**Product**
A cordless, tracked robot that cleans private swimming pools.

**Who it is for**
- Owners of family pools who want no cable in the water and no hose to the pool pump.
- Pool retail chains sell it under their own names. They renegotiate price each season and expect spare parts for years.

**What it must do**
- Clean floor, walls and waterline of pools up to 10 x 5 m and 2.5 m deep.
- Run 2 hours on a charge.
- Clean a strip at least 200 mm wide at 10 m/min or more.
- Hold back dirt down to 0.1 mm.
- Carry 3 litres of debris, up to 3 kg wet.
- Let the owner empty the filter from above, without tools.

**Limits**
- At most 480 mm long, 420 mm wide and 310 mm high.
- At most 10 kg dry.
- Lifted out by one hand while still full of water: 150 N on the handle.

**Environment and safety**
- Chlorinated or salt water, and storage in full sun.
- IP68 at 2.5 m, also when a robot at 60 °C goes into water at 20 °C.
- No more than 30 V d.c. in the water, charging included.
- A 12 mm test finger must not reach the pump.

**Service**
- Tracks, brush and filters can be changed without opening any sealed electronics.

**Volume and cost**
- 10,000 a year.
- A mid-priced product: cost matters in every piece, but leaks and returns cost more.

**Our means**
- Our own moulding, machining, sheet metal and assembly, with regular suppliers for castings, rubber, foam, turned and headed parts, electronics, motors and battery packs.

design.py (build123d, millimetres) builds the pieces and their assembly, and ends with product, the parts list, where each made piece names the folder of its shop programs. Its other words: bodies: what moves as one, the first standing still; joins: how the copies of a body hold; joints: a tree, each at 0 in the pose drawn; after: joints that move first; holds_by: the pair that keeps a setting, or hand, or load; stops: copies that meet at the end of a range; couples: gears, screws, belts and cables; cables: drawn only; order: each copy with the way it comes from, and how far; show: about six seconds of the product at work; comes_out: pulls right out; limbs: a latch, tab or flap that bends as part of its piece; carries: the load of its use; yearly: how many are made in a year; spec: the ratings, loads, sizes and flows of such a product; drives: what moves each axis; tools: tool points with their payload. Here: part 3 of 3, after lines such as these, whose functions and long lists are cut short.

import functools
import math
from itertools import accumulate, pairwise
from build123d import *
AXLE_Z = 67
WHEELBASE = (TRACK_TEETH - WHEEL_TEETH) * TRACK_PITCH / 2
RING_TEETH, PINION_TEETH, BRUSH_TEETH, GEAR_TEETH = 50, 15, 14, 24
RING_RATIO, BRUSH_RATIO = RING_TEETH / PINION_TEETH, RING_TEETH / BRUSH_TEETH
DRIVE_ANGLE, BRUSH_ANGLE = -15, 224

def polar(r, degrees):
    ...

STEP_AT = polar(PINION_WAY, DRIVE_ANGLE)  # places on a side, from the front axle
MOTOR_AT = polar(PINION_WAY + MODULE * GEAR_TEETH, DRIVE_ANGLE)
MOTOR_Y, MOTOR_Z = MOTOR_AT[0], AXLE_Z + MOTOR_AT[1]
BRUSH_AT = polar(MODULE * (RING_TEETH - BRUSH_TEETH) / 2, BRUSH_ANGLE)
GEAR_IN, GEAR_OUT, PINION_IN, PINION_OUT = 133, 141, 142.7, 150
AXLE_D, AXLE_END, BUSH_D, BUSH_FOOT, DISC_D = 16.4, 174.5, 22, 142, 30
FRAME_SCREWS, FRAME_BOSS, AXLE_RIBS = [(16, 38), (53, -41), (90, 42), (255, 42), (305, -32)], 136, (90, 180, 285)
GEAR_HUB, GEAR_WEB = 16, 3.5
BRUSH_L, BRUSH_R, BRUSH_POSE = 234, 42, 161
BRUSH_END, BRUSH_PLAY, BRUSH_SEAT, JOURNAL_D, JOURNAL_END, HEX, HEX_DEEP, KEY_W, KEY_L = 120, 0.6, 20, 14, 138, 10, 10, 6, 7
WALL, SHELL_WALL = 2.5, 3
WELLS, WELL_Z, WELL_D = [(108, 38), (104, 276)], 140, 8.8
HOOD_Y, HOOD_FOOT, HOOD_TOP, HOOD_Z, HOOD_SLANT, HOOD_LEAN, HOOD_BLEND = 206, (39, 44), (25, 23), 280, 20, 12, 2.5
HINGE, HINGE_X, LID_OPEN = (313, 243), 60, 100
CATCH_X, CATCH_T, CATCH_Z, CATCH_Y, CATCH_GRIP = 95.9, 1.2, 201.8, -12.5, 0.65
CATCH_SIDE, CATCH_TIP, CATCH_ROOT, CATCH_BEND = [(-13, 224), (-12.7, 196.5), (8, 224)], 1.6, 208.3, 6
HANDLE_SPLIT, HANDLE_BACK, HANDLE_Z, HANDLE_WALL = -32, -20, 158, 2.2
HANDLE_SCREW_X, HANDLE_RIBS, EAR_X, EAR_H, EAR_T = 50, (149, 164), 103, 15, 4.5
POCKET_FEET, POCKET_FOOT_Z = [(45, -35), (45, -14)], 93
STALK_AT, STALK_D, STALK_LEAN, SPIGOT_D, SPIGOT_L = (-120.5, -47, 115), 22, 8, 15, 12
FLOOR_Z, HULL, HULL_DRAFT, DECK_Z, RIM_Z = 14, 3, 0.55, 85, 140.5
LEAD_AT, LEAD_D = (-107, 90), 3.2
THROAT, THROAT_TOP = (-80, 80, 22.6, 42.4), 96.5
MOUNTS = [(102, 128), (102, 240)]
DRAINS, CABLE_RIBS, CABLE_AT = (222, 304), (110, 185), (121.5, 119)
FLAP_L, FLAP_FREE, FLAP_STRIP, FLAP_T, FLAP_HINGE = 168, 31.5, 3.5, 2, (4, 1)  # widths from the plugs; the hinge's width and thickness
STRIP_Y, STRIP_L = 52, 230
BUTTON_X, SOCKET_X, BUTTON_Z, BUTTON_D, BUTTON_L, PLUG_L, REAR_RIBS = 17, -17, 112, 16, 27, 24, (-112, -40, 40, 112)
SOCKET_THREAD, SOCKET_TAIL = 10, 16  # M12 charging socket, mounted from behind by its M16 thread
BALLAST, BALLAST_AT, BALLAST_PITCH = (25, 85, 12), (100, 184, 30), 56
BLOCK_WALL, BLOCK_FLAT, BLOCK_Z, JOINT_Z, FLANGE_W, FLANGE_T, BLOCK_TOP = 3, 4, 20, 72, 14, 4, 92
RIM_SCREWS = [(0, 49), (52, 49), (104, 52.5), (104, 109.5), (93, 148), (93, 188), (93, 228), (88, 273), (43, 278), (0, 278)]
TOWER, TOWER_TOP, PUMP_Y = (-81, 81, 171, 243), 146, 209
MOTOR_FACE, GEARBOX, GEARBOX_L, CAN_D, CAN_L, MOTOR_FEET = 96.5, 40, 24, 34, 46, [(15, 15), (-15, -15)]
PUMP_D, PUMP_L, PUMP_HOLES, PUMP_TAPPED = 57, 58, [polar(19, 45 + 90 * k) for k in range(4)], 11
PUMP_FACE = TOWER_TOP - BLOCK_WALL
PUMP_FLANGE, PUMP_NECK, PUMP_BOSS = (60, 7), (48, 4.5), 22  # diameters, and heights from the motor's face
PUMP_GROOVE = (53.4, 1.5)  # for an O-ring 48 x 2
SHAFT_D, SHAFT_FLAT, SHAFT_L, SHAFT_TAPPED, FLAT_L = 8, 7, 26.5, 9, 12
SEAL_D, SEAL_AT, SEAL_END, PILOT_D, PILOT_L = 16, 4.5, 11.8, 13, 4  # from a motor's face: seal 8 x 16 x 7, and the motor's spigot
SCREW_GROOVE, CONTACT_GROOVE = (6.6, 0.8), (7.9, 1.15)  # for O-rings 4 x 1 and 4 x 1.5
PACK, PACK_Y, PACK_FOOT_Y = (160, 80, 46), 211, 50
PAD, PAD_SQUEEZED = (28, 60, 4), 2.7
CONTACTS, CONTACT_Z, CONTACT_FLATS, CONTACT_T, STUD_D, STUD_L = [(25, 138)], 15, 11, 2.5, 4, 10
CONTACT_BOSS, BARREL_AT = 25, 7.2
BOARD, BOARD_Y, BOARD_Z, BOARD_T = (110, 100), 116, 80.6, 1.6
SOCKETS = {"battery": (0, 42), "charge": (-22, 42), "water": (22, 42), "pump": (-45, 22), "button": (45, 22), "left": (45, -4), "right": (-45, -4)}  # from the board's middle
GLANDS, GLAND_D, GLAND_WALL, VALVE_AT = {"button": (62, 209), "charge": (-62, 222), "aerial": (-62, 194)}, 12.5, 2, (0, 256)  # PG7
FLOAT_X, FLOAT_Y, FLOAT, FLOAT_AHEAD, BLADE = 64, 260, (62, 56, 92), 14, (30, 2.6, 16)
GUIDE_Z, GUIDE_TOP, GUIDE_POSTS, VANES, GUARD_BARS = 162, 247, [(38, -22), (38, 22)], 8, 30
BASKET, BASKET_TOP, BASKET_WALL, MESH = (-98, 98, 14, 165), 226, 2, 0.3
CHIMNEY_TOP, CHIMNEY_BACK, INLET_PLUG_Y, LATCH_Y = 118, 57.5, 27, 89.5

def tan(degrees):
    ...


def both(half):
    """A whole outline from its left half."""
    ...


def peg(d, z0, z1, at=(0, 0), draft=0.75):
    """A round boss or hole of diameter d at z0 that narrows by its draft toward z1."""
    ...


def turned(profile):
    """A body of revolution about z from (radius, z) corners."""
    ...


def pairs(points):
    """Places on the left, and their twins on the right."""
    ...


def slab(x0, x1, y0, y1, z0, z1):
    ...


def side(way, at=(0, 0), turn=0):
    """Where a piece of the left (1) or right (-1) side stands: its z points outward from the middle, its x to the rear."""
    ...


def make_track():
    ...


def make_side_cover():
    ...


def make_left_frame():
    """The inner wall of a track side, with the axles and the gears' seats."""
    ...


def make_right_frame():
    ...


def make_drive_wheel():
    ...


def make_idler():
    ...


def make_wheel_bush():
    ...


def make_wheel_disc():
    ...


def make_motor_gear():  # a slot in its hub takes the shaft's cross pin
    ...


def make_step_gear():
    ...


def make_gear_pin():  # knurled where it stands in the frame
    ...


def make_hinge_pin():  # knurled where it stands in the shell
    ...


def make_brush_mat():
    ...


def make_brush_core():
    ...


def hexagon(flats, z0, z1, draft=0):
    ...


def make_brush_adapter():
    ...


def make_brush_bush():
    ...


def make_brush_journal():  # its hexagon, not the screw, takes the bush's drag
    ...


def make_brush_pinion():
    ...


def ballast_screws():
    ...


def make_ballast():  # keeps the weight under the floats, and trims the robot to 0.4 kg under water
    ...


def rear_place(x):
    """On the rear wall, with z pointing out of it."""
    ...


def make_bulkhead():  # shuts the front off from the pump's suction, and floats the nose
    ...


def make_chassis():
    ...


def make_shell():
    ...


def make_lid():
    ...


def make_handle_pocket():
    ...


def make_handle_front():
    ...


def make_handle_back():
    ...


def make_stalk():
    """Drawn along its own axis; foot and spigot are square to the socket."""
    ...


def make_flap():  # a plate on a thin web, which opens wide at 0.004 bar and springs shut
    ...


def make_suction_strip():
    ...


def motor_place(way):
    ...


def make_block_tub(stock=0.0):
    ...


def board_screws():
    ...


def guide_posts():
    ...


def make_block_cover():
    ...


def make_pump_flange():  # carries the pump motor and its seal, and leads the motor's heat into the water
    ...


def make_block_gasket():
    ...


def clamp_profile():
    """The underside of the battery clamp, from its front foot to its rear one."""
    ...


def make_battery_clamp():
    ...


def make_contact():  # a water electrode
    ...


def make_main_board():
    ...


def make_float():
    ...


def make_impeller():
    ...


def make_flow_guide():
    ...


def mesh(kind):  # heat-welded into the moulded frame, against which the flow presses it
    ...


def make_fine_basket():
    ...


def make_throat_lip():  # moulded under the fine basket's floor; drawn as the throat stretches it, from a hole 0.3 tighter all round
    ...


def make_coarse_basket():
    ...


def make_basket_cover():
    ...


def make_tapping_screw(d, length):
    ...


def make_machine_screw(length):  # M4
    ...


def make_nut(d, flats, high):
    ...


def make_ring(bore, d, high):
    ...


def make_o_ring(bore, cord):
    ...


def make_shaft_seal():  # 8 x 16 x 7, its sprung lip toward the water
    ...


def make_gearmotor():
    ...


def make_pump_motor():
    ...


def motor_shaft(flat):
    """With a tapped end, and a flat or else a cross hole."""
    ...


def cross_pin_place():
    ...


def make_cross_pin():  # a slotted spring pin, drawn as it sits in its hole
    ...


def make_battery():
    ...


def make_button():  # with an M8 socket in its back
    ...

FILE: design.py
def make_button_plug():
    with BuildPart() as part:
        add(turned([(0, -PLUG_L), (3.5, -PLUG_L), (5, 8 - PLUG_L), (5, 0), (4, 0), (4, -7.5), (0, -7.5)]))
    return part.part


def make_charge_socket():  # M12, A-coded, with its lead moulded on; the key and the pins are not drawn
    r, face = BUTTON_D / 2, SOCKET_THREAD
    with BuildPart() as part:
        add(turned([(0, -SOCKET_TAIL), (3.5, -SOCKET_TAIL), (6, -9), (6, -3), (10, -3), (10, 0), (r, 0), (r, face - 0.7), (r - 0.7, face), (6, face),
            (6, face - 9), (4.1, face - 9), (4.1, face - 1), (0, face - 1)]))
    return part.part


def make_socket_cap():
    with BuildPart() as cap:
        add(turned([(4.3, 0), (4.3, -7), (5.4, -7), (6, -6.4), (6, 0), (7.5, 0), (7.5, 5), (6.5, 6), (0, 6), (0, 0)]))
    return cap.part


def make_relief_valve():  # PG7; its poppet and spring are not drawn
    r = GLAND_D / 2
    with BuildPart() as valve:
        add([hexagon(15, 1, 5), turned([(0, -10), (r - 0.7, -10), (r, -9.3), (r, 5), (7.2, 5), (7.2, 11), (6.2, 12), (0, 12)])])
        add(peg(7, -10, 0, draft=0), mode=Mode.SUBTRACT)
    return valve.part


def make_gland():  # PG7, with its dome nut and its insert drawn onto the lead
    r = GLAND_D / 2
    with BuildPart() as gland:
        add([hexagon(15, 1, 5), hexagon(15, 6, 13.5),
            turned([(0, -7), (r - 0.7, -7), (r, -6.3), (r, 6.5), (7.2, 6.5), (7.2, 15), (6.4, 19), (4.5, 21), (0, 21)])])
        add(peg(4, -7, 21, draft=0), mode=Mode.SUBTRACT)
    return gland.part


def make_battery_pad():
    with BuildPart() as pad:
        Box(*PAD, align=(Align.CENTER, Align.CENTER, Align.MAX))
    return pad.part


def make_ring_terminal():
    with BuildPart() as terminal:
        add([peg(8, 0, 0.8, draft=0), slab(-1.5, 1.5, 0, BARREL_AT + 1, 0, 0.8), peg(3.2, 0, 8, (0, BARREL_AT), 0)])
        add(peg(4.3, 0, 1, draft=0), mode=Mode.SUBTRACT)
    return terminal.part


def make_aerial():
    with BuildPart() as aerial:
        add(turned([(0, 0), (4.6, 0), (4.6, 10), (3.5, 12), (3.5, 46), (0, 48)]))
    return aerial.part


# ---- Where things stand

SIDES = {"left": 1, "right": -1}
STEP_TURN = DRIVE_ANGLE * (1 - RING_RATIO)  # the turns that put the teeth in mesh
MOTOR_TURN = 2 * DRIVE_ANGLE + 180 - STEP_TURN + 180 / GEAR_TEETH
OVER = Rot(0, 180, 0)


def socket(name):
    x, y = SOCKETS[name]
    return x, BOARD_Y + y, BOARD_Z - BOARD_T

if __name__ == "__main__":
    axles = [side(way, (y, 0)) for way in (1, -1) for y in (0, WHEELBASE)]
    motors = [motor_place(1), motor_place(-1), Pos(0, PUMP_Y, PUMP_FACE)]
    shafts = [side(way, MOTOR_AT, MOTOR_TURN) * Pos(0, 0, MOTOR_FACE) for way in (1, -1)] + motors[2:]
    pump_screws = [motors[2] * Pos(*at, PUMP_FLANGE[1]) for at in PUMP_HOLES]
    contacts = [Pos(*at, CONTACT_Z) for at in pairs(CONTACTS)]
    glands, relief = [Pos(*at, TOWER_TOP) for at in GLANDS.values()], Pos(*VALVE_AT, BLOCK_TOP)
    button, charge = rear_place(BUTTON_X), rear_place(SOCKET_X)
    brush = side(1, BRUSH_AT, BRUSH_POSE)
    track, side_cover, drive_wheel, idler, bush, disc = make_track(), make_side_cover(), make_drive_wheel(), make_idler(), make_wheel_bush(), make_wheel_disc()
    motor_gear, step_gear, gear_pin, adapter, brush_bush = make_motor_gear(), make_step_gear(), make_gear_pin(), make_brush_adapter(), make_brush_bush()
    flap, contact, float_block, ballast, gearmotor, seal = make_flap(), make_contact(), make_float(), make_ballast(), make_gearmotor(), make_shaft_seal()
    long_screw, big_screw, short_screw, mid_screw, small_screw = (make_tapping_screw(*size)
        for size in ((4.2, 25), (4.2, 16), (4.2, 13), (3.5, 13), (2.9, 9.5)))
    shaft, cross_pin, shaft_screw, motor_screw = motor_shaft(False), make_cross_pin(), make_machine_screw(10), make_machine_screw(16)
    o_ring, contact_ring, nut, terminal, hinge_pin = make_o_ring(4, 1), make_o_ring(4, 1.5), make_nut(4, 7, 3.2), make_ring_terminal(), make_hinge_pin()
    gland, gland_nut, gland_ring = make_gland(), make_nut(GLAND_D, 18, 5), make_ring(GLAND_D + 0.1, 15, 1)
    spring_washer, float_washer = make_ring(4.1, 7.6, 0.9), make_ring(4.3, 12, 1)
    floats = [Pos(x, FLOAT_Y, BLOCK_TOP) for x in (FLOAT_X, -FLOAT_X)]
    assembly = Compound(children=[
        Pos() * make_chassis(),  # Chassis-1
        Pos() * make_shell(),  # Shell-1
        Pos() * make_lid(),  # Lid-1
        Pos() * make_handle_pocket(),  # Handle pocket-1
        Pos() * make_handle_front(),  # Handle front-1
        Pos() * make_handle_back(),  # Handle back-1
        Pos(STALK_AT) * Rot(-STALK_LEAN, 0, 0) * make_stalk(),  # Stalk-1
        Pos(STALK_AT) * Rot(-STALK_LEAN, 0, 0) * Pos(0.3, 1, -9) * make_aerial(),  # Aerial-1
        *[side(way, (HINGE[0], HINGE[1] - AXLE_Z)) * hinge_pin for way in (1, -1)],  # Hinge pin
        side(1) * make_left_frame(),  # Left frame-1
        side(-1) * make_right_frame(),  # Right frame-1
        *[side(way) * track for way in (1, -1)],  # Track
        *[side(way) * side_cover for way in (1, -1)],  # Side cover
        *[place * drive_wheel for place in axles[::2]],  # Drive wheel
        *[place * Rot(0, 0, 180) * idler for place in axles[1::2]],  # Idler
        *[place * bush for place in axles],  # Wheel bush
        *[place * disc for place in axles],  # Wheel disc
        *[place * Pos(0, 0, AXLE_END + WALL) * big_screw for place in axles],  # Wheel screw
        *[side(way, MOTOR_AT, MOTOR_TURN) * motor_gear for way in (1, -1)],  # Motor gear
        *[side(way, STEP_AT, STEP_TURN) * step_gear for way in (1, -1)],  # Step gear
        *[side(way, STEP_AT) * gear_pin for way in (1, -1)],  # Gear pin
        *[side(way, at) * Pos(0, 0, FRAME_BOSS + WALL) * short_screw for way in (1, -1) for at in FRAME_SCREWS],  # Frame screw
        brush * make_brush_core(),  # Brush core-1
        brush * make_brush_mat(),  # Brush mat-1
        *[side(way, BRUSH_AT, BRUSH_POSE) * adapter for way in (1, -1)],  # Brush adapter
        *[side(way, BRUSH_AT) * brush_bush for way in (1, -1)],  # Brush bush
        brush * make_brush_pinion(),  # Brush pinion-1
        side(-1, BRUSH_AT, BRUSH_POSE) * make_brush_journal(),  # Brush journal-1
        *[side(way, BRUSH_AT) * Pos(0, 0, BRUSH_END + 0.2 + WALL) * long_screw for way in (1, -1)],  # Brush screw
        Pos() * make_block_tub(),  # Block tub-1
        Pos() * make_block_cover(),  # Block cover-1
        Pos() * make_block_gasket(),  # Block gasket-1
        *[Pos(*at, JOINT_Z + FLANGE_T) * mid_screw for at in both(RIM_SCREWS)],  # Rim screw
        *[Pos(*at, JOINT_Z) * big_screw for at in pairs(MOUNTS)],  # Block screw
        *[place * gearmotor for place in motors[:2]],  # Gearmotor
        *[place * shaft for place in shafts[:2]],  # Gearmotor shaft
        *[place * cross_pin_place() * cross_pin for place in shafts[:2]],  # Cross pin
        motors[2] * make_pump_motor(),  # Pump motor-1
        shafts[2] * motor_shaft(True),  # Pump shaft-1
        motors[2] * make_pump_flange(),  # Pump flange-1
        motors[2] * Pos(0, 0, PUMP_NECK[1] - PUMP_GROOVE[1] / 2) * make_o_ring(PUMP_NECK[0], 2),  # Flange ring-1
        *[place * motor_screw for place in pump_screws],  # Motor screw
        *[place * Pos(0, 0, -SCREW_GROOVE[1] / 2) * o_ring for place in pump_screws],  # O-ring
        *[place * Pos(0, 0, SHAFT_L + web) * shaft_screw for place, web in zip(shafts, (GEAR_WEB, GEAR_WEB, WALL))],  # Shaft screw
        *[place * Pos(0, 0, SEAL_AT) * seal for place in motors],  # Shaft seal
        *[place * Pos(0, 0, CONTACT_GROOVE[1] / 2) * contact_ring for place in contacts],  # Contact ring
        *[place * contact for place in contacts],  # Contact
        *[place * Pos(0, 0, BLOCK_WALL) * terminal for place in contacts],  # Ring terminal
        *[place * Pos(0, 0, BLOCK_WALL + 0.8) * spring_washer for place in contacts],  # Contact washer
        *[place * Pos(0, 0, BLOCK_WALL + 1.7) * nut for place in contacts],  # Contact nut
        Pos(0, PACK_Y, BLOCK_Z + BLOCK_FLAT) * make_battery(),  # Battery-1
        Pos() * make_battery_clamp(),  # Battery clamp-1
        Pos(0, PACK_Y, clamp_profile()[2][1]) * make_battery_pad(),  # Battery pad-1
        *[Pos(0, PACK_Y + way * PACK_FOOT_Y, clamp_profile()[0][1] + WALL) * mid_screw for way in (1, -1)],  # Clamp screw
        Pos(0, BOARD_Y, BOARD_Z) * OVER * make_main_board(),  # Main board-1
        *[Pos(*at, BOARD_Z - BOARD_T) * OVER * small_screw for at in board_screws()],  # Board screw
        button * make_button(),  # Start button-1
        button * Pos(0, 0, 7 - BUTTON_L) * make_button_plug(),  # Button plug-1
        button * Pos(0, 0, -HULL - 3) * make_nut(BUTTON_D, 18, 3),  # Button nut-1
        charge * Pos(0, 0, -HULL) * make_charge_socket(),  # Charge socket-1
        charge * make_nut(BUTTON_D, 19, 3),  # Socket nut-1
        charge * Pos(0, 0, SOCKET_THREAD - HULL) * make_socket_cap(),  # Socket cap-1
        *[place * gland for place in glands],  # Gland
        relief * make_relief_valve(),  # Relief valve-1
        *[place * gland_ring for place in (*glands, relief)],  # Gland ring
        *[place * Pos(0, 0, -wall - 5) * gland_nut for place, wall in (*((g, GLAND_WALL) for g in glands), (relief, BLOCK_FLAT))],  # Gland nut
        shafts[2] * make_impeller(),  # Impeller-1
        Pos(0, PUMP_Y, 0) * make_flow_guide(),  # Flow guide-1
        *[Pos(*at, GUIDE_Z + WALL) * mid_screw for at in guide_posts()],  # Guide screw
        *[place * float_block for place in floats],  # Float
        *[place * Pos(0, 0, BLADE[2]) * float_washer for place in floats],  # Float washer
        *[place * Pos(0, 0, BLADE[2] + 1) * short_screw for place in floats],  # Float screw
        Pos() * make_bulkhead(),  # Bulkhead-1
        *[Pos(x, BALLAST_AT[1], BALLAST_AT[2]) * ballast for x in (BALLAST_AT[0], -BALLAST_AT[0])],  # Ballast
        *[Pos(*at, BALLAST_AT[2] + BALLAST[2]) * long_screw for at in ballast_screws()],  # Ballast screw
        Pos() * make_fine_basket(),  # Fine basket-1
        Pos() * make_throat_lip(),  # Throat lip-1
        Pos() * mesh("fine"),  # Fine mesh-1
        Pos() * make_coarse_basket(),  # Coarse basket-1
        Pos() * mesh("coarse"),  # Coarse mesh-1
        Pos() * make_basket_cover(),  # Basket cover-1
        Pos(0, INLET_PLUG_Y, CHIMNEY_TOP) * Rot(180, 0, 0) * flap,  # Flap-1
        *[Pos(0, y, FLOOR_Z) * flap for y in DRAINS],  # Flap
        Pos(0, STRIP_Y, FLOOR_Z) * make_suction_strip(),  # Suction strip-1
        *[Pos(*at, POCKET_FOOT_Z - HULL) * OVER * big_screw for at in pairs(POCKET_FEET)],  # Pocket screw
        *[Pos(x, HANDLE_BACK - EAR_T, HANDLE_Z) * Rot(90, 0, 0) * big_screw for x in (EAR_X, -EAR_X)],  # Ear screw
        *[Pos(x, HANDLE_SPLIT + 5.5, HANDLE_Z - 2) * Rot(-90, 0, 0) * mid_screw for x in (HANDLE_SCREW_X, -HANDLE_SCREW_X)],  # Handle screw
        *[Pos(*at, WELL_Z + WALL) * big_screw for at in pairs(WELLS)],  # Shell screw
    ])


def made(name, material, finish):
    return {name: {"folder": name.lower().replace(" ", "_"), "material": material, "finish": finish}}


def copies(name, first, last=None):
    return [f"{name}-{k}" for k in (range(first, last + 1) if last else range(1, first + 1))]


def put(names, way=None, travel=30, **more):
    return {"put": [names] if isinstance(names, str) else names, **({"from": way, "travel": travel} if way else {}), **more}


def tapped(d, pitch, places, z0, z1, male=False):
    return [{"male": male, "d": d, "pitch": pitch, "from": [*at, z0], "to": [*at, z1]} for at in places]


def hinge(name, way, at, x):
    return {"name": name, "type": "hinge", "on": "hull", "moves": name, "at": [way * x, at[0], AXLE_Z + at[1]], "axis": [1, 0, 0]}


def lead(d, finish, *points):
    return {"d": d, "finish": finish, "through": [["hull", list(at), list(way)] for at, way in points]}


def wires(d, colours, *points):
    """Cores that run side by side."""
    def aside(way):
        way = Vector(*way).normalized()
        return (Vector(1, 1, 1) - way * way.dot(Vector(1, 1, 1))).normalized() * (d + 0.2)

    return [lead(d, f"{colour} rubber", *((Vector(*at) + aside(way) * (k - (len(colours) - 1) / 2), way) for at, way in points))
        for k, colour in enumerate(colours)]


def plugged(name):
    """The last stretch of a lead, up into its socket."""
    x, y, z = socket(name)
    return ((x, y, z - 13), UP), ((x, y, z), UP)


def through_gland(name, way):
    """The stretch of a lead through its gland, upward or downward."""
    return [((*GLANDS[name], z), way) for z in (TOWER_TOP - 24, TOWER_TOP + 25)[::way[2]]]


def side_steps(k, way):
    """The wheels go into the track first, and onto their axles with it."""
    out, two = [way, 0, 0], (2 * k - 1, 2 * k)
    return [
        put(f"Motor gear-{k}", out, 80), put(f"Shaft screw-{k}", out, 80), put(f"Step gear-{k}", out, 60), put(f"Gear pin-{k}", out, 70),
        put(copies("Wheel bush", *two), out, 50), {"group": f"track {k}", "steps": [put(f"Track-{k}"), put([f"Drive wheel-{k}", f"Idler-{k}"], out, 50)]},
        put(f"@track {k}", out, 55), put(copies("Wheel disc", *two), out), put(copies("Wheel screw", *two), out), put(f"Side cover-{k}", out, 45),
    ]


UP, DOWN, FRONT, REAR, LEFT, RIGHT = [0, 0, 1], [0, 0, -1], [0, -1, 0], [0, 1, 0], [1, 0, 0], [-1, 0, 0]
BLUE, BLACK, GREY, LIGHT_GREY, WHITE, STEEL = "#45aaf2 plastic", "#1c1c1e plastic", "#55585c plastic", "#9a9a9c plastic", "#f2f2f0 plastic", "stainless steel"
GEARMOTOR = "DC gear motor 24 V 12 W, gearbox 50:1, 100 rpm, 0.7 N m, with Hall sensor"
PUMP_MOTOR = "brushless motor 57 mm, 24 V 55 W, 2800 rpm, 0.18 N m"
SCREWS = {"Ballast screw": "4.2x25", "Wheel screw": "4.2x16", "Frame screw": "4.2x13", "Block screw": "4.2x16", "Pocket screw": "4.2x16", "Ear screw": "4.2x16",
    "Shell screw": "4.2x16", "Brush screw": "4.2x25", "Float screw": "4.2x13",
          "Rim screw": "3.5x13", "Clamp screw": "3.5x13", "Guide screw": "3.5x13", "Handle screw": "3.5x13", "Board screw": "2.9x9.5"}
OUT_OF_WALL, INTO_WALL = (list(Plane(rear_place(0)).z_dir * way) for way in (1, -1))
BUTTON_TAIL, CHARGE_TAIL = (list((rear_place(x) * Pos(0, 0, z)).position) for x, z in ((BUTTON_X, 7 - BUTTON_L - PLUG_L), (SOCKET_X, -HULL - SOCKET_TAIL)))
JACKET_END, CATCHES_FREE = (-65, 140, 73), {"left catch": CATCH_BEND, "right catch": CATCH_BEND}
SHAFT_END = tapped(4, 0.7, [(0, 0)], SHAFT_L, SHAFT_L - SHAFT_TAPPED)

product = {
    "name": "Cordless tracked pool cleaner",
    "yearly": 10000,
    "pieces": {
        **made("Chassis", "ABS", BLACK), **made("Shell", "ASA", BLUE), **made("Lid", "ASA", BLUE), **made("Handle pocket", "ASA", BLUE),
        **made("Handle front", "ASA", WHITE), **made("Handle back", "ASA", WHITE), **made("Stalk", "TPU", BLACK),
        **made("Left frame", "ASA", BLACK), **made("Right frame", "ASA", BLACK), **made("Side cover", "ASA", BLACK), **made("Track", "TPU", "#262626 rubber"),
        **made("Drive wheel", "acetal (POM)", GREY), **made("Idler", "acetal (POM)", GREY), **made("Wheel bush", "HDPE", WHITE),
        **made("Wheel disc", "acetal (POM)", GREY),
        **made("Motor gear", "acetal (POM)", WHITE), **made("Step gear", "acetal (POM)", WHITE), **made("Gear pin", "stainless steel 316", STEEL),
        **made("Hinge pin", "stainless steel 316", STEEL),
        **made("Brush mat", "TPE", LIGHT_GREY),
        **made("Brush core", "PVC", WHITE), **made("Brush adapter", "acetal (POM)", BLACK), **made("Brush bush", "HDPE", BLACK),
        **made("Brush pinion", "acetal (POM)", WHITE), **made("Brush journal", "acetal (POM)", WHITE),
        **made("Block tub", "PC-ABS V0", GREY), **made("Block cover", "PC-ABS V0", GREY), **made("Block gasket", "rubber EPDM", "black rubber"),
        **made("Battery clamp", "PC-ABS V0", WHITE), **made("Pump flange", "aluminium 6061-T6", "aluminium"),
        **made("Main board", "FR4", "green"), **made("Impeller", "PP-GF30", BLACK), **made("Flow guide", "PP", BLACK),
        **made("Float", "foam", "#e8e4d8 plastic"), **made("Bulkhead", "foam", "#2a2a2c plastic"),  # expanded polypropylene with closed cells
        **made("Ballast", "stainless steel 316", STEEL),
        **made("Fine basket", "PP", GREY), **made("Coarse basket", "PP", WHITE), **made("Basket cover", "PP", GREY),
        **made("Throat lip", "TPE", "black rubber"),
        **made("Flap", "rubber EPDM", "black rubber"), **made("Suction strip", "rubber EPDM", "black rubber"),
        "Contact": {"folder": "contact", "material": "stainless steel 316", "finish": STEEL, "threads": tapped(STUD_D, 0.7, [(0, 0)], STUD_L, 2, True)},
        **{name: {"bought": f"TAPPING {size}", "material": "stainless steel 316", "finish": STEEL} for name, size in SCREWS.items()},
        **{name: {"bought": f"ISO7045 {size}", "material": "stainless steel 316", "finish": STEEL}
            for name, size in (("Motor screw", "M4x16"), ("Shaft screw", "M4x10"))},  # with a locking patch on the thread
        "Cross pin": {"bought": "slotted spring pin ISO8752 3x16", "material": "stainless spring steel 301", "finish": STEEL, "grams": 0.6},
        "Contact nut": {"bought": "ISO4032 M4", "material": "stainless steel 316", "finish": STEEL},
        "Contact washer": {"bought": "spring lock washer M4, DIN 127 B, 4.1 x 7.6 x 0.9", "material": "stainless spring steel 301", "finish": STEEL,
            "grams": 0.2},
        "Float washer": {"bought": "large washer ISO7093 M4, 12 x 1", "material": "stainless steel 316", "finish": STEEL, "grams": 0.8},
        "Battery pad": {"bought": "self-adhesive EPDM foam pad 28 x 60 x 4", "material": "foam", "finish": "black rubber", "grams": 1},
        **{name: {"bought": f"ORING {size}", "material": "rubber EPDM"} for name, size in (("O-ring", "4x1"), ("Contact ring", "4x1.5"), ("Flange ring", "48x2"))},
        "Shaft seal": {"bought": "rotary shaft seal 8 x 16 x 7, FKM, stainless spring", "material": "rubber FKM", "finish": "black rubber", "grams": 2},
        "Gearmotor": {"bought": GEARMOTOR, "material": "steel and zinc", "finish": "zinc steel", "grams": 390},
        "Gearmotor shaft": {"bought": GEARMOTOR, "material": "stainless steel 316", "finish": STEEL, "grams": 14, "threads": SHAFT_END},
        "Pump motor": {"bought": PUMP_MOTOR, "material": "steel and aluminium", "finish": "aluminium", "grams": 660,
            "threads": tapped(4, 0.7, PUMP_HOLES, 0, -PUMP_TAPPED)},
        "Pump shaft": {"bought": PUMP_MOTOR, "material": "stainless steel 316", "finish": STEEL, "grams": 14, "threads": SHAFT_END},
        "Battery": {"bought": "lithium-ion battery pack 7S2P 21700, 25.4 V 10 Ah, with protection board, fuse and thermistor",
            "material": "cells in a PVC sleeve", "finish": "#2456b8 plastic", "grams": 1250},
        "Start button": {"bought": "push button switch 16 mm, momentary, IP68 front and back, with LED ring 3.3 V and M8 socket",
            "material": "stainless steel 316", "finish": STEEL, "grams": 20,
            "threads": tapped(BUTTON_D, 1, [(0, 0)], 0, -15, True) + tapped(8, 1, [(0, 0)], 7 - BUTTON_L, -BUTTON_L, True)},
        "Button plug": {"bought": "moulded screw plug M8, 4 poles, IP68, on its lead", "material": "TPU and brass", "finish": BLACK, "grams": 5,
            "threads": tapped(8, 1, [(0, 0)], 0, -7.5)},
        "Button nut": {"bought": "panel nut M16x1", "material": "stainless steel 316", "finish": STEEL, "grams": 2.4,
            "threads": tapped(BUTTON_D, 1, [(0, 0)], 0, 3)},
        "Charge socket": {"bought": "panel socket M12, A-coded, 4 poles, 4 A, IP68, rear mounting, on its lead", "material": "stainless steel 316 and TPU",
            "finish": STEEL, "grams": 20, "threads": tapped(BUTTON_D, 1.5, [(0, 0)], 0, SOCKET_THREAD, True) + tapped(12, 1, [(0, 0)], SOCKET_THREAD, SOCKET_THREAD - 9)},
        "Socket nut": {"bought": "panel nut M16x1.5", "material": "stainless steel 316", "finish": STEEL, "grams": 3, "threads": tapped(BUTTON_D, 1.5, [(0, 0)], 0, 3)},
        "Socket cap": {"bought": "sealing cap for an M12 socket, IP68", "material": "PA6", "finish": BLACK, "grams": 2, "threads": tapped(12, 1, [(0, 0)], 0, -7, True)},
        "Relief valve": {"bought": "pressure relief valve PG7 for battery boxes, opens outward at 0.3 bar, IP68", "material": "PA6", "finish": BLACK, "grams": 4,
            "threads": tapped(GLAND_D, 1.27, [(0, 0)], 1, -10, True)},
        "Gland": {"bought": "nylon gland PG7, IP68, tightened on a lead of 3 to 4 mm", "material": "PA6", "finish": BLACK, "grams": 4,
            "threads": tapped(GLAND_D, 1.27, [(0, 0)], 1, -7, True)},
        "Gland ring": {"bought": "flat sealing ring PG7, EPDM, 1.3 thick", "material": "rubber EPDM", "finish": "black rubber", "grams": 0.2},  # drawn squeezed to 1
        "Gland nut": {"bought": "gland lock nut PG7", "material": "PA6", "finish": BLACK, "grams": 1, "threads": tapped(GLAND_D, 1.27, [(0, 0)], 0, 5)},
        "Ring terminal": {"bought": "ring terminal M4, bent 90 degrees", "material": "copper", "finish": "tin", "grams": 1},
        "Aerial": {"bought": "sleeve aerial 2.4 GHz, potted onto its jacketed lead with a U.FL plug", "material": "brass in resin", "finish": BLACK, "grams": 6},
        "Fine mesh": {"bought": "woven filter mesh sleeve, 60 micrometres", "material": "polypropylene fabric", "finish": "#d8d8d8 fabric", "grams": 5},
        "Coarse mesh": {"bought": "woven filter mesh sleeve, 150 micrometres", "material": "polypropylene fabric", "finish": "#d8d8d8 fabric", "grams": 5},
    },
    "bodies": {
        "hull": ["Chassis-1"],
        **{f"{hand} {part}": [f"{name}-{k}" for name in names] for k, hand in enumerate(SIDES, 1)
           for part, names in (("wheel", ["Drive wheel"]), ("idler", ["Idler"]), ("step gear", ["Step gear"]),
               ("motor", ["Gearmotor shaft", "Motor gear", "Shaft screw", "Cross pin"]))},
        "brush": ["Brush core-1", "Brush mat-1", *copies("Brush adapter", 2), "Brush pinion-1", "Brush journal-1", *copies("Brush screw", 2)],
        "impeller": ["Pump shaft-1", "Impeller-1", "Shaft screw-3"],
        "lid": ["Lid-1"],
        "basket": ["Fine basket-1", "Throat lip-1", "Fine mesh-1", "Coarse basket-1", "Coarse mesh-1", "Basket cover-1", "Flap-1"],
    },
    # Gear pins and hinge pins are knurled. The hub over each seal keeps it in, and a ledge in the stalk's socket the aerial.
    "joins": [
        *([f"{name}-{k}", frame, how] for k, frame in enumerate(("Left frame-1", "Right frame-1"), 1)
            for name, how in (("Gear pin", "press"), ("Side cover", "snap"))),
        *([f"Shaft seal-{k}", home, "press"] for k, home in enumerate(("Block tub-1", "Block tub-1", "Pump flange-1"), 1)),
        *([f"Cross pin-{k}", f"Gearmotor shaft-{k}", "press"] for k in (1, 2)),
        *([name, "Shell-1", "press"] for name in copies("Hinge pin", 2)),
        *([name, "Chassis-1", "snap"] for name in ("Flap-2", "Flap-3", "Suction strip-1")),
        ["Stalk-1", "Chassis-1", "snap"], ["Aerial-1", "Stalk-1", "press"], ["Battery pad-1", "Battery clamp-1", "glue"],
        ["Throat lip-1", "Fine basket-1", "weld"], ["Fine basket-1", "Fine mesh-1", "weld"], ["Coarse basket-1", "Coarse mesh-1", "weld"], ["Flap-1", "Coarse basket-1", "snap"],
        ["Basket cover-1", "Fine basket-1", "snap"], ["Coarse basket-1", "Fine basket-1", "snap"], ["Brush mat-1", "Brush core-1", "snap"],
    ],
    "joints": [
        *(hinge(f"{hand} {part}", way, at, x) for hand, way in SIDES.items()
            for part, at, x in (("wheel", (0, 0), 160), ("idler", (WHEELBASE, 0), 160), ("step gear", STEP_AT, GEAR_OUT), ("motor", MOTOR_AT, MOTOR_FACE))),
        hinge("brush", 1, BRUSH_AT, 0),
        {"name": "impeller", "type": "hinge", "on": "hull", "moves": "impeller", "at": [0, PUMP_Y, PUMP_FACE], "axis": UP},
        {"name": "lid", "type": "hinge", "on": "hull", "moves": "lid", "at": [0, *HINGE], "axis": RIGHT, "range": [0, LID_OPEN],
            "after": CATCHES_FREE},
        {"name": "basket", "type": "slide", "on": "hull", "moves": "basket", "at": [0, LATCH_Y, BLOCK_TOP], "axis": UP, "range": [0, 160], "comes_out": True,
            "holds_by": "hand", "after": {**CATCHES_FREE, "lid": LID_OPEN}},
    ],
    "limbs": [{"name": f"{hand} catch", "of": "Lid-1",
        "box": [[way * (CATCH_X - 1) - 1.5, CATCH_SIDE[0][0] - 1, CATCH_SIDE[1][1]], [way * (CATCH_X - 1) + 1.5, 0, CATCH_ROOT]],
        "at": [way * CATCH_X, CATCH_Y, CATCH_ROOT], "axis": [0, way, 0], "range": [0, CATCH_BEND]} for hand, way in SIDES.items()]
    + [{"name": "inlet flap", "of": "Flap-1", "box": [[-FLAP_L / 2 - 1, -FLAP_FREE - 1, -FLAP_T - 1], [FLAP_L / 2 + 1, -FLAP_STRIP - FLAP_HINGE[0] / 2, 1]],
        "at": [0, INLET_PLUG_Y + FLAP_STRIP + FLAP_HINGE[0] / 2, CHIMNEY_TOP + FLAP_HINGE[1] / 2], "axis": LEFT, "range": [0, 70]}],
    "stops": [{"joint": "lid", "at": 0, "between": ["Lid-1", "Shell-1"]}, {"joint": "lid", "at": LID_OPEN, "between": ["Lid-1", "Shell-1"]},
        {"joint": "basket", "at": 0, "between": ["Fine basket-1", "Block cover-1"]}],
    "couples": [
        *(couple for k, hand in enumerate(SIDES, 1) for couple in (
            {"follows": f"{hand} step gear", "drive": f"{hand} wheel", "ratio": RING_RATIO, "between": [f"Step gear-{k}", f"Drive wheel-{k}"]},
            {"follows": f"{hand} motor", "drive": f"{hand} step gear", "ratio": -1, "between": [f"Motor gear-{k}", f"Step gear-{k}"]},
            {"follows": f"{hand} idler", "drive": f"{hand} wheel", "between": [f"Idler-{k}", f"Drive wheel-{k}"], "belt": f"Track-{k}"})),
        {"follows": "brush", "drive": "left wheel", "ratio": BRUSH_RATIO, "between": ["Brush pinion-1", "Drive wheel-1"]},
    ],
    "drives": [
        *({"joint": f"{hand} wheel", "by": [f"Gearmotor-{k}", f"Gearmotor shaft-{k}"], "rated": 2, "peak": 5, "speed": 180, "brake": False}
            for k, hand in enumerate(SIDES, 1)),
        {"joint": "impeller", "by": ["Pump motor-1", "Pump shaft-1"], "rated": 0.18, "peak": 0.3, "speed": 16800, "brake": False},
    ],
    "tools": [{"on": "Coarse basket-1", "at": [0, LATCH_Y, 150], "payload_kg": 3}],
    # Supply: the pack gives 25.4 V, 10 A through its own protection board to J1; fuse F1, load switch Q2 and a shunt lead to the motor rail (6 A at peak).
    # On and off: the button in the rear wall, by the left gland to J5, works latch U8 and so Q2, without the processor; off, all is dead and 2 uA flow.
    # Logic: 3.3 V, 1 A from U1, behind Q2. Charging: 29.4 V, 2.5 A from the keyed, capped socket in the rear wall to J2, through fuse F2 and a diode that keeps it dead.
    # Left and right gearmotor: bridges U3 and U4 (1.5 A limit, which is the peak torque) and a Hall input each, from J6 and J7; the grey lead holds the Hall sensor's three cores.
    # Pump motor: three-phase bridge U5 (2.4 A, 4 A at peak), three cores from J4. No motor has a brake.
    # Water electrodes: contacts 1 and 2 to J3, with a series resistor and a clamp; in air the drives stop. No two sockets on the board are alike.
    # Radio: U2, by a 1.13 coaxial lead that runs in a jacket through a gland to the aerial in the stalk. Tilt and turn sensor: U6, on the board.
    # The leads from the tub lie in loops, so that the cover lifts far enough to unplug them; their plugs are not drawn
    "cables": [
        *wires(2.6, ("red", "black"), ((-40, PACK_Y - PACK[1] / 2, 50), FRONT), ((-40, 138, 47), FRONT), ((-20, 118, 46), LEFT), ((0, 138, 48), REAR),
            *plugged("battery")),
        *(core for hand, way in SIDES.items()
            for core in wires(1.8, ("red", "grey", "black"), ((way * (MOTOR_FACE - GEARBOX_L - CAN_L), MOTOR_Y, MOTOR_Z), (-way, 0, 0)),
            ((way * 12, MOTOR_Y + 16, 52), REAR), ((way * 12, 122, 59), REAR), ((way * 29, 138, 59), (way, 0, 0)), ((way * 45, 124, 54), FRONT),
            *plugged(hand))),
        *wires(2, ("blue", "yellow", "green"), ((1 - PUMP_D / 2, PUMP_Y, 92), RIGHT), ((-42, 192, 84), (0, -1, -0.4)), ((-42, 168, 73), (0, -0.8, -0.6)),
            ((-44, 150, 53), FRONT), *plugged("pump")),
        lead(4, "grey rubber", (BUTTON_TAIL, FRONT), ((BUTTON_X, 259, 130), UP), ((20, 256, 176), (0.3, -0.3, 0.9)), ((48, 230, 199), (0.65, -0.75, 0)),
            *through_gland("button", DOWN), ((56, 194, 87), (-0.2, -0.8, -0.55)), ((48, 168, 73), (-0.1, -0.8, -0.6)), ((45, 151, 52), FRONT), *plugged("button")),
        lead(4, "black rubber", (CHARGE_TAIL, FRONT), ((SOCKET_X, 280, 135), UP), ((-22, 272, 180), (-0.3, -0.4, 0.85)), ((-45, 244, 199), (-0.65, -0.75, 0)),
            *through_gland("charge", DOWN), ((-64, 204, 85), (0, -0.85, -0.5)), ((-57, 168, 74), (0, -0.85, -0.5)), ((-58, 142, 52), (0, -0.7, -0.7)),
            ((-42, 122, 45), LEFT), ((-22, 142, 47), REAR), *plugged("charge")),
        *(lead(1.8, "yellow rubber", ((x, y + BARREL_AT, CONTACT_Z + BLOCK_WALL + 8), UP), ((x, y - 3, 36), FRONT), ((x * 0.9, y - 22, 32), FRONT),
            ((x * 0.9 - math.copysign(8, x), y - 14, 40), REAR), ((socket("water")[0] + math.copysign(1.2, x), y + 8, 44), REAR),
            *(((at[0] + math.copysign(1.2, x), *at[1:]), way) for at, way in plugged("water"))) for x, y in pairs(CONTACTS)),
        lead(1.13, "grey rubber", ((-6, BOARD_Y - 25, BOARD_Z - BOARD_T - 4), RIGHT), ((-32, BOARD_Y - 18, 68), (-1, 0.6, 0)), (JACKET_END, REAR)),
        lead(LEAD_D, "black rubber", (JACKET_END, REAR), ((-65, 176, 80), (0, 1, 0.5)), *through_gland("aerial", UP), ((-82, 198, 188), RIGHT),
            ((-108, 216, 150), DOWN), *(((-CABLE_AT[0], y, CABLE_AT[1]), FRONT) for y in (CABLE_RIBS[1] + 4, CABLE_RIBS[0])),
            ((-121, 38, 99), (0, -1, -0.25)), *(((LEAD_AT[0], y, LEAD_AT[1]), FRONT) for y in (12, -8)),
            ((STALK_AT[0] + 0.5, STALK_AT[1] + 12, DECK_Z + 9), FRONT), ((STALK_AT[0] + 0.3, STALK_AT[1], STALK_AT[2] - 9), UP)),
    ],

    "order": [
        {"group": "cover", "steps": [
            put("Block cover-1"), put("Flange ring-1", UP), put("Pump flange-1", UP), put(["Pump motor-1", "Pump shaft-1"], DOWN, 110),
            put(copies("O-ring", 4), UP), put(copies("Motor screw", 4), UP), put("Shaft seal-3", UP, 40),
            put(copies("Gland ring", 4), UP), put([*copies("Gland", 3), "Relief valve-1"], UP, 50), put(copies("Gland nut", 4), DOWN, 80),
            put("Main board-1", DOWN), put(copies("Board screw", 4), DOWN)]},
        {"group": "clamp", "steps": [put("Battery clamp-1"), put("Battery pad-1", DOWN, 40)]},
        {"group": "block", "steps": [
            put("Block tub-1"), put(copies("Contact ring", 2), DOWN), put(copies("Contact", 2), DOWN), put(copies("Ring terminal", 2), UP, 60),
            put(copies("Contact washer", 2), UP, 60), put(copies("Contact nut", 2), UP, 60),
            *(step for k, way in enumerate((1, -1), 1) for step in (put([f"Gearmotor-{k}", f"Gearmotor shaft-{k}"], path=[[-way * 28, 0, 0], [0, 0, 60]]),
                put(f"Shaft seal-{k}", [way, 0, 0], 40), put(f"Cross pin-{k}", [0, *polar(-1, MOTOR_TURN)], 30))),
            put("Battery-1", UP, 60), put("@clamp", UP, 50), put(copies("Clamp screw", 2), UP, 60), put("Block gasket-1", UP), put("@cover", UP, 40),
            put(copies("Rim screw", len(both(RIM_SCREWS))), UP, 50), put("Impeller-1", UP), put("Shaft screw-3", UP), put("Flow guide-1", UP, 40),
            put(copies("Guide screw", 4), UP, 110), put(copies("Float", 2), UP, 100), put(copies("Float washer", 2), UP, 100),
            put(copies("Float screw", 2), UP, 100)]},
        {"group": "handle", "steps": [put("Handle back-1"), put("Handle front-1", FRONT), put(copies("Handle screw", 2), REAR)]},
        {"group": "pocket", "steps": [put("Handle pocket-1"), put("@handle", FRONT, 50), put(copies("Ear screw", 2), FRONT, 50)]},
        {"group": "brush", "steps": [put("Brush core-1"), put("Brush adapter-1", LEFT), put("Brush adapter-2", RIGHT), put("Brush mat-1", in_place="wound")]},
        {"group": "stalk", "steps": [put("Stalk-1"), put("Aerial-1", [0, -tan(STALK_LEAN), -1], 60)]},
        {"group": "coarse basket", "steps": [put("Coarse basket-1"), put("Coarse mesh-1", UP, 130), put("Flap-1", UP, 120)]},
        {"group": "basket", "steps": [put("Fine basket-1"), put("Throat lip-1", DOWN), put("Fine mesh-1", UP, 130), put("@coarse basket", UP, 130), put("Basket cover-1", UP)]},
        put("Chassis-1"), put("Start button-1", OUT_OF_WALL), put("Button nut-1", INTO_WALL), put(["Flap-2", "Flap-3", "Suction strip-1"], DOWN),
        put(copies("Ballast", 2), UP, 120), put(copies("Ballast screw", 4), UP, 140),
        put("@block", UP, 210), put(copies("Block screw", 4), UP, 120), put("Button plug-1", INTO_WALL, 12),
        put("Charge socket-1", INTO_WALL, 20), put("Socket nut-1", OUT_OF_WALL), put("Socket cap-1", OUT_OF_WALL),
        put("@stalk", UP, 110), put("Bulkhead-1", UP, 80), put("@pocket", UP, 110), put(copies("Pocket screw", 4), DOWN, 90),
        put("Left frame-1", LEFT), put(copies("Frame screw", 1, 5), LEFT, 50), put("Right frame-1", RIGHT), put(copies("Frame screw", 6, 10), RIGHT, 50),
        put("Brush bush-1", RIGHT), put("Brush bush-2", LEFT), put("@brush", FRONT, 100),
        put("Brush pinion-1", LEFT, 60), put("Brush screw-1", LEFT, 80), put("Brush journal-1", RIGHT, 60), put("Brush screw-2", RIGHT, 80),
        *side_steps(1, 1), *side_steps(2, -1),
        put("Shell-1", path=[[0, 0, 25], [0, 3, 0], [0, 0, 150]]), put(copies("Shell screw", 4), UP, 130), put("@basket", UP, 170),
        put("Lid-1", turn={"at": [0, *HINGE], "axis": RIGHT, "angle": 50}, path=[[0, 0, 12], [0, -70, 0], [0, 0, 70]]), put("Hinge pin-1", LEFT, 50),
        put("Hinge pin-2", RIGHT, 50),
    ],
    "show": [
        {"move": {"left wheel": 360, "right wheel": 360, "impeller": 3600, "inlet flap": 60}, "seconds": 2.2, "steady": True},
        {"move": {"left wheel": 540, "right wheel": 180, "impeller": 5400, "inlet flap": 0}, "seconds": 1.1, "steady": True},
        {"move": CATCHES_FREE, "seconds": 0.2},
        {"move": {"lid": LID_OPEN}, "seconds": 1.2},
        {"move": {"basket": 160}, "seconds": 1.3},
    ],
    "carries": [{"on": ["Coarse basket-1"], "newtons": 30}],
    "spec": {"grams": 9000, "size": [380, 433, 290], "volts": 25.4, "watts": 85, "ip": 68, "run_hours": 2,
             "flows": [{"of": "water", "bar": 0.03, "in": [0, (THROAT[2] + THROAT[3]) / 2, FLOOR_Z + 2], "out": [0, LATCH_Y, 160], "open": {"inlet flap": 60},
                 "bore": 16},
                       {"of": "water", "bar": 0.03, "in": [BASKET[1] + 14, LATCH_Y, 160], "out": [0, PUMP_Y + HOOD_LEAN, HOOD_Z - 6], "bore": 8}],
             "loads": [*({"on": "Handle back-1", "newtons": 150, "way": way} for way in (UP, FRONT)),  # lifted out, full of water
                       *({"in": name, "bar": 0.37} for name in ("Block tub-1", "Block cover-1"))]},  # 2.5 m of water on a block that cools from 60 to 20 C
}
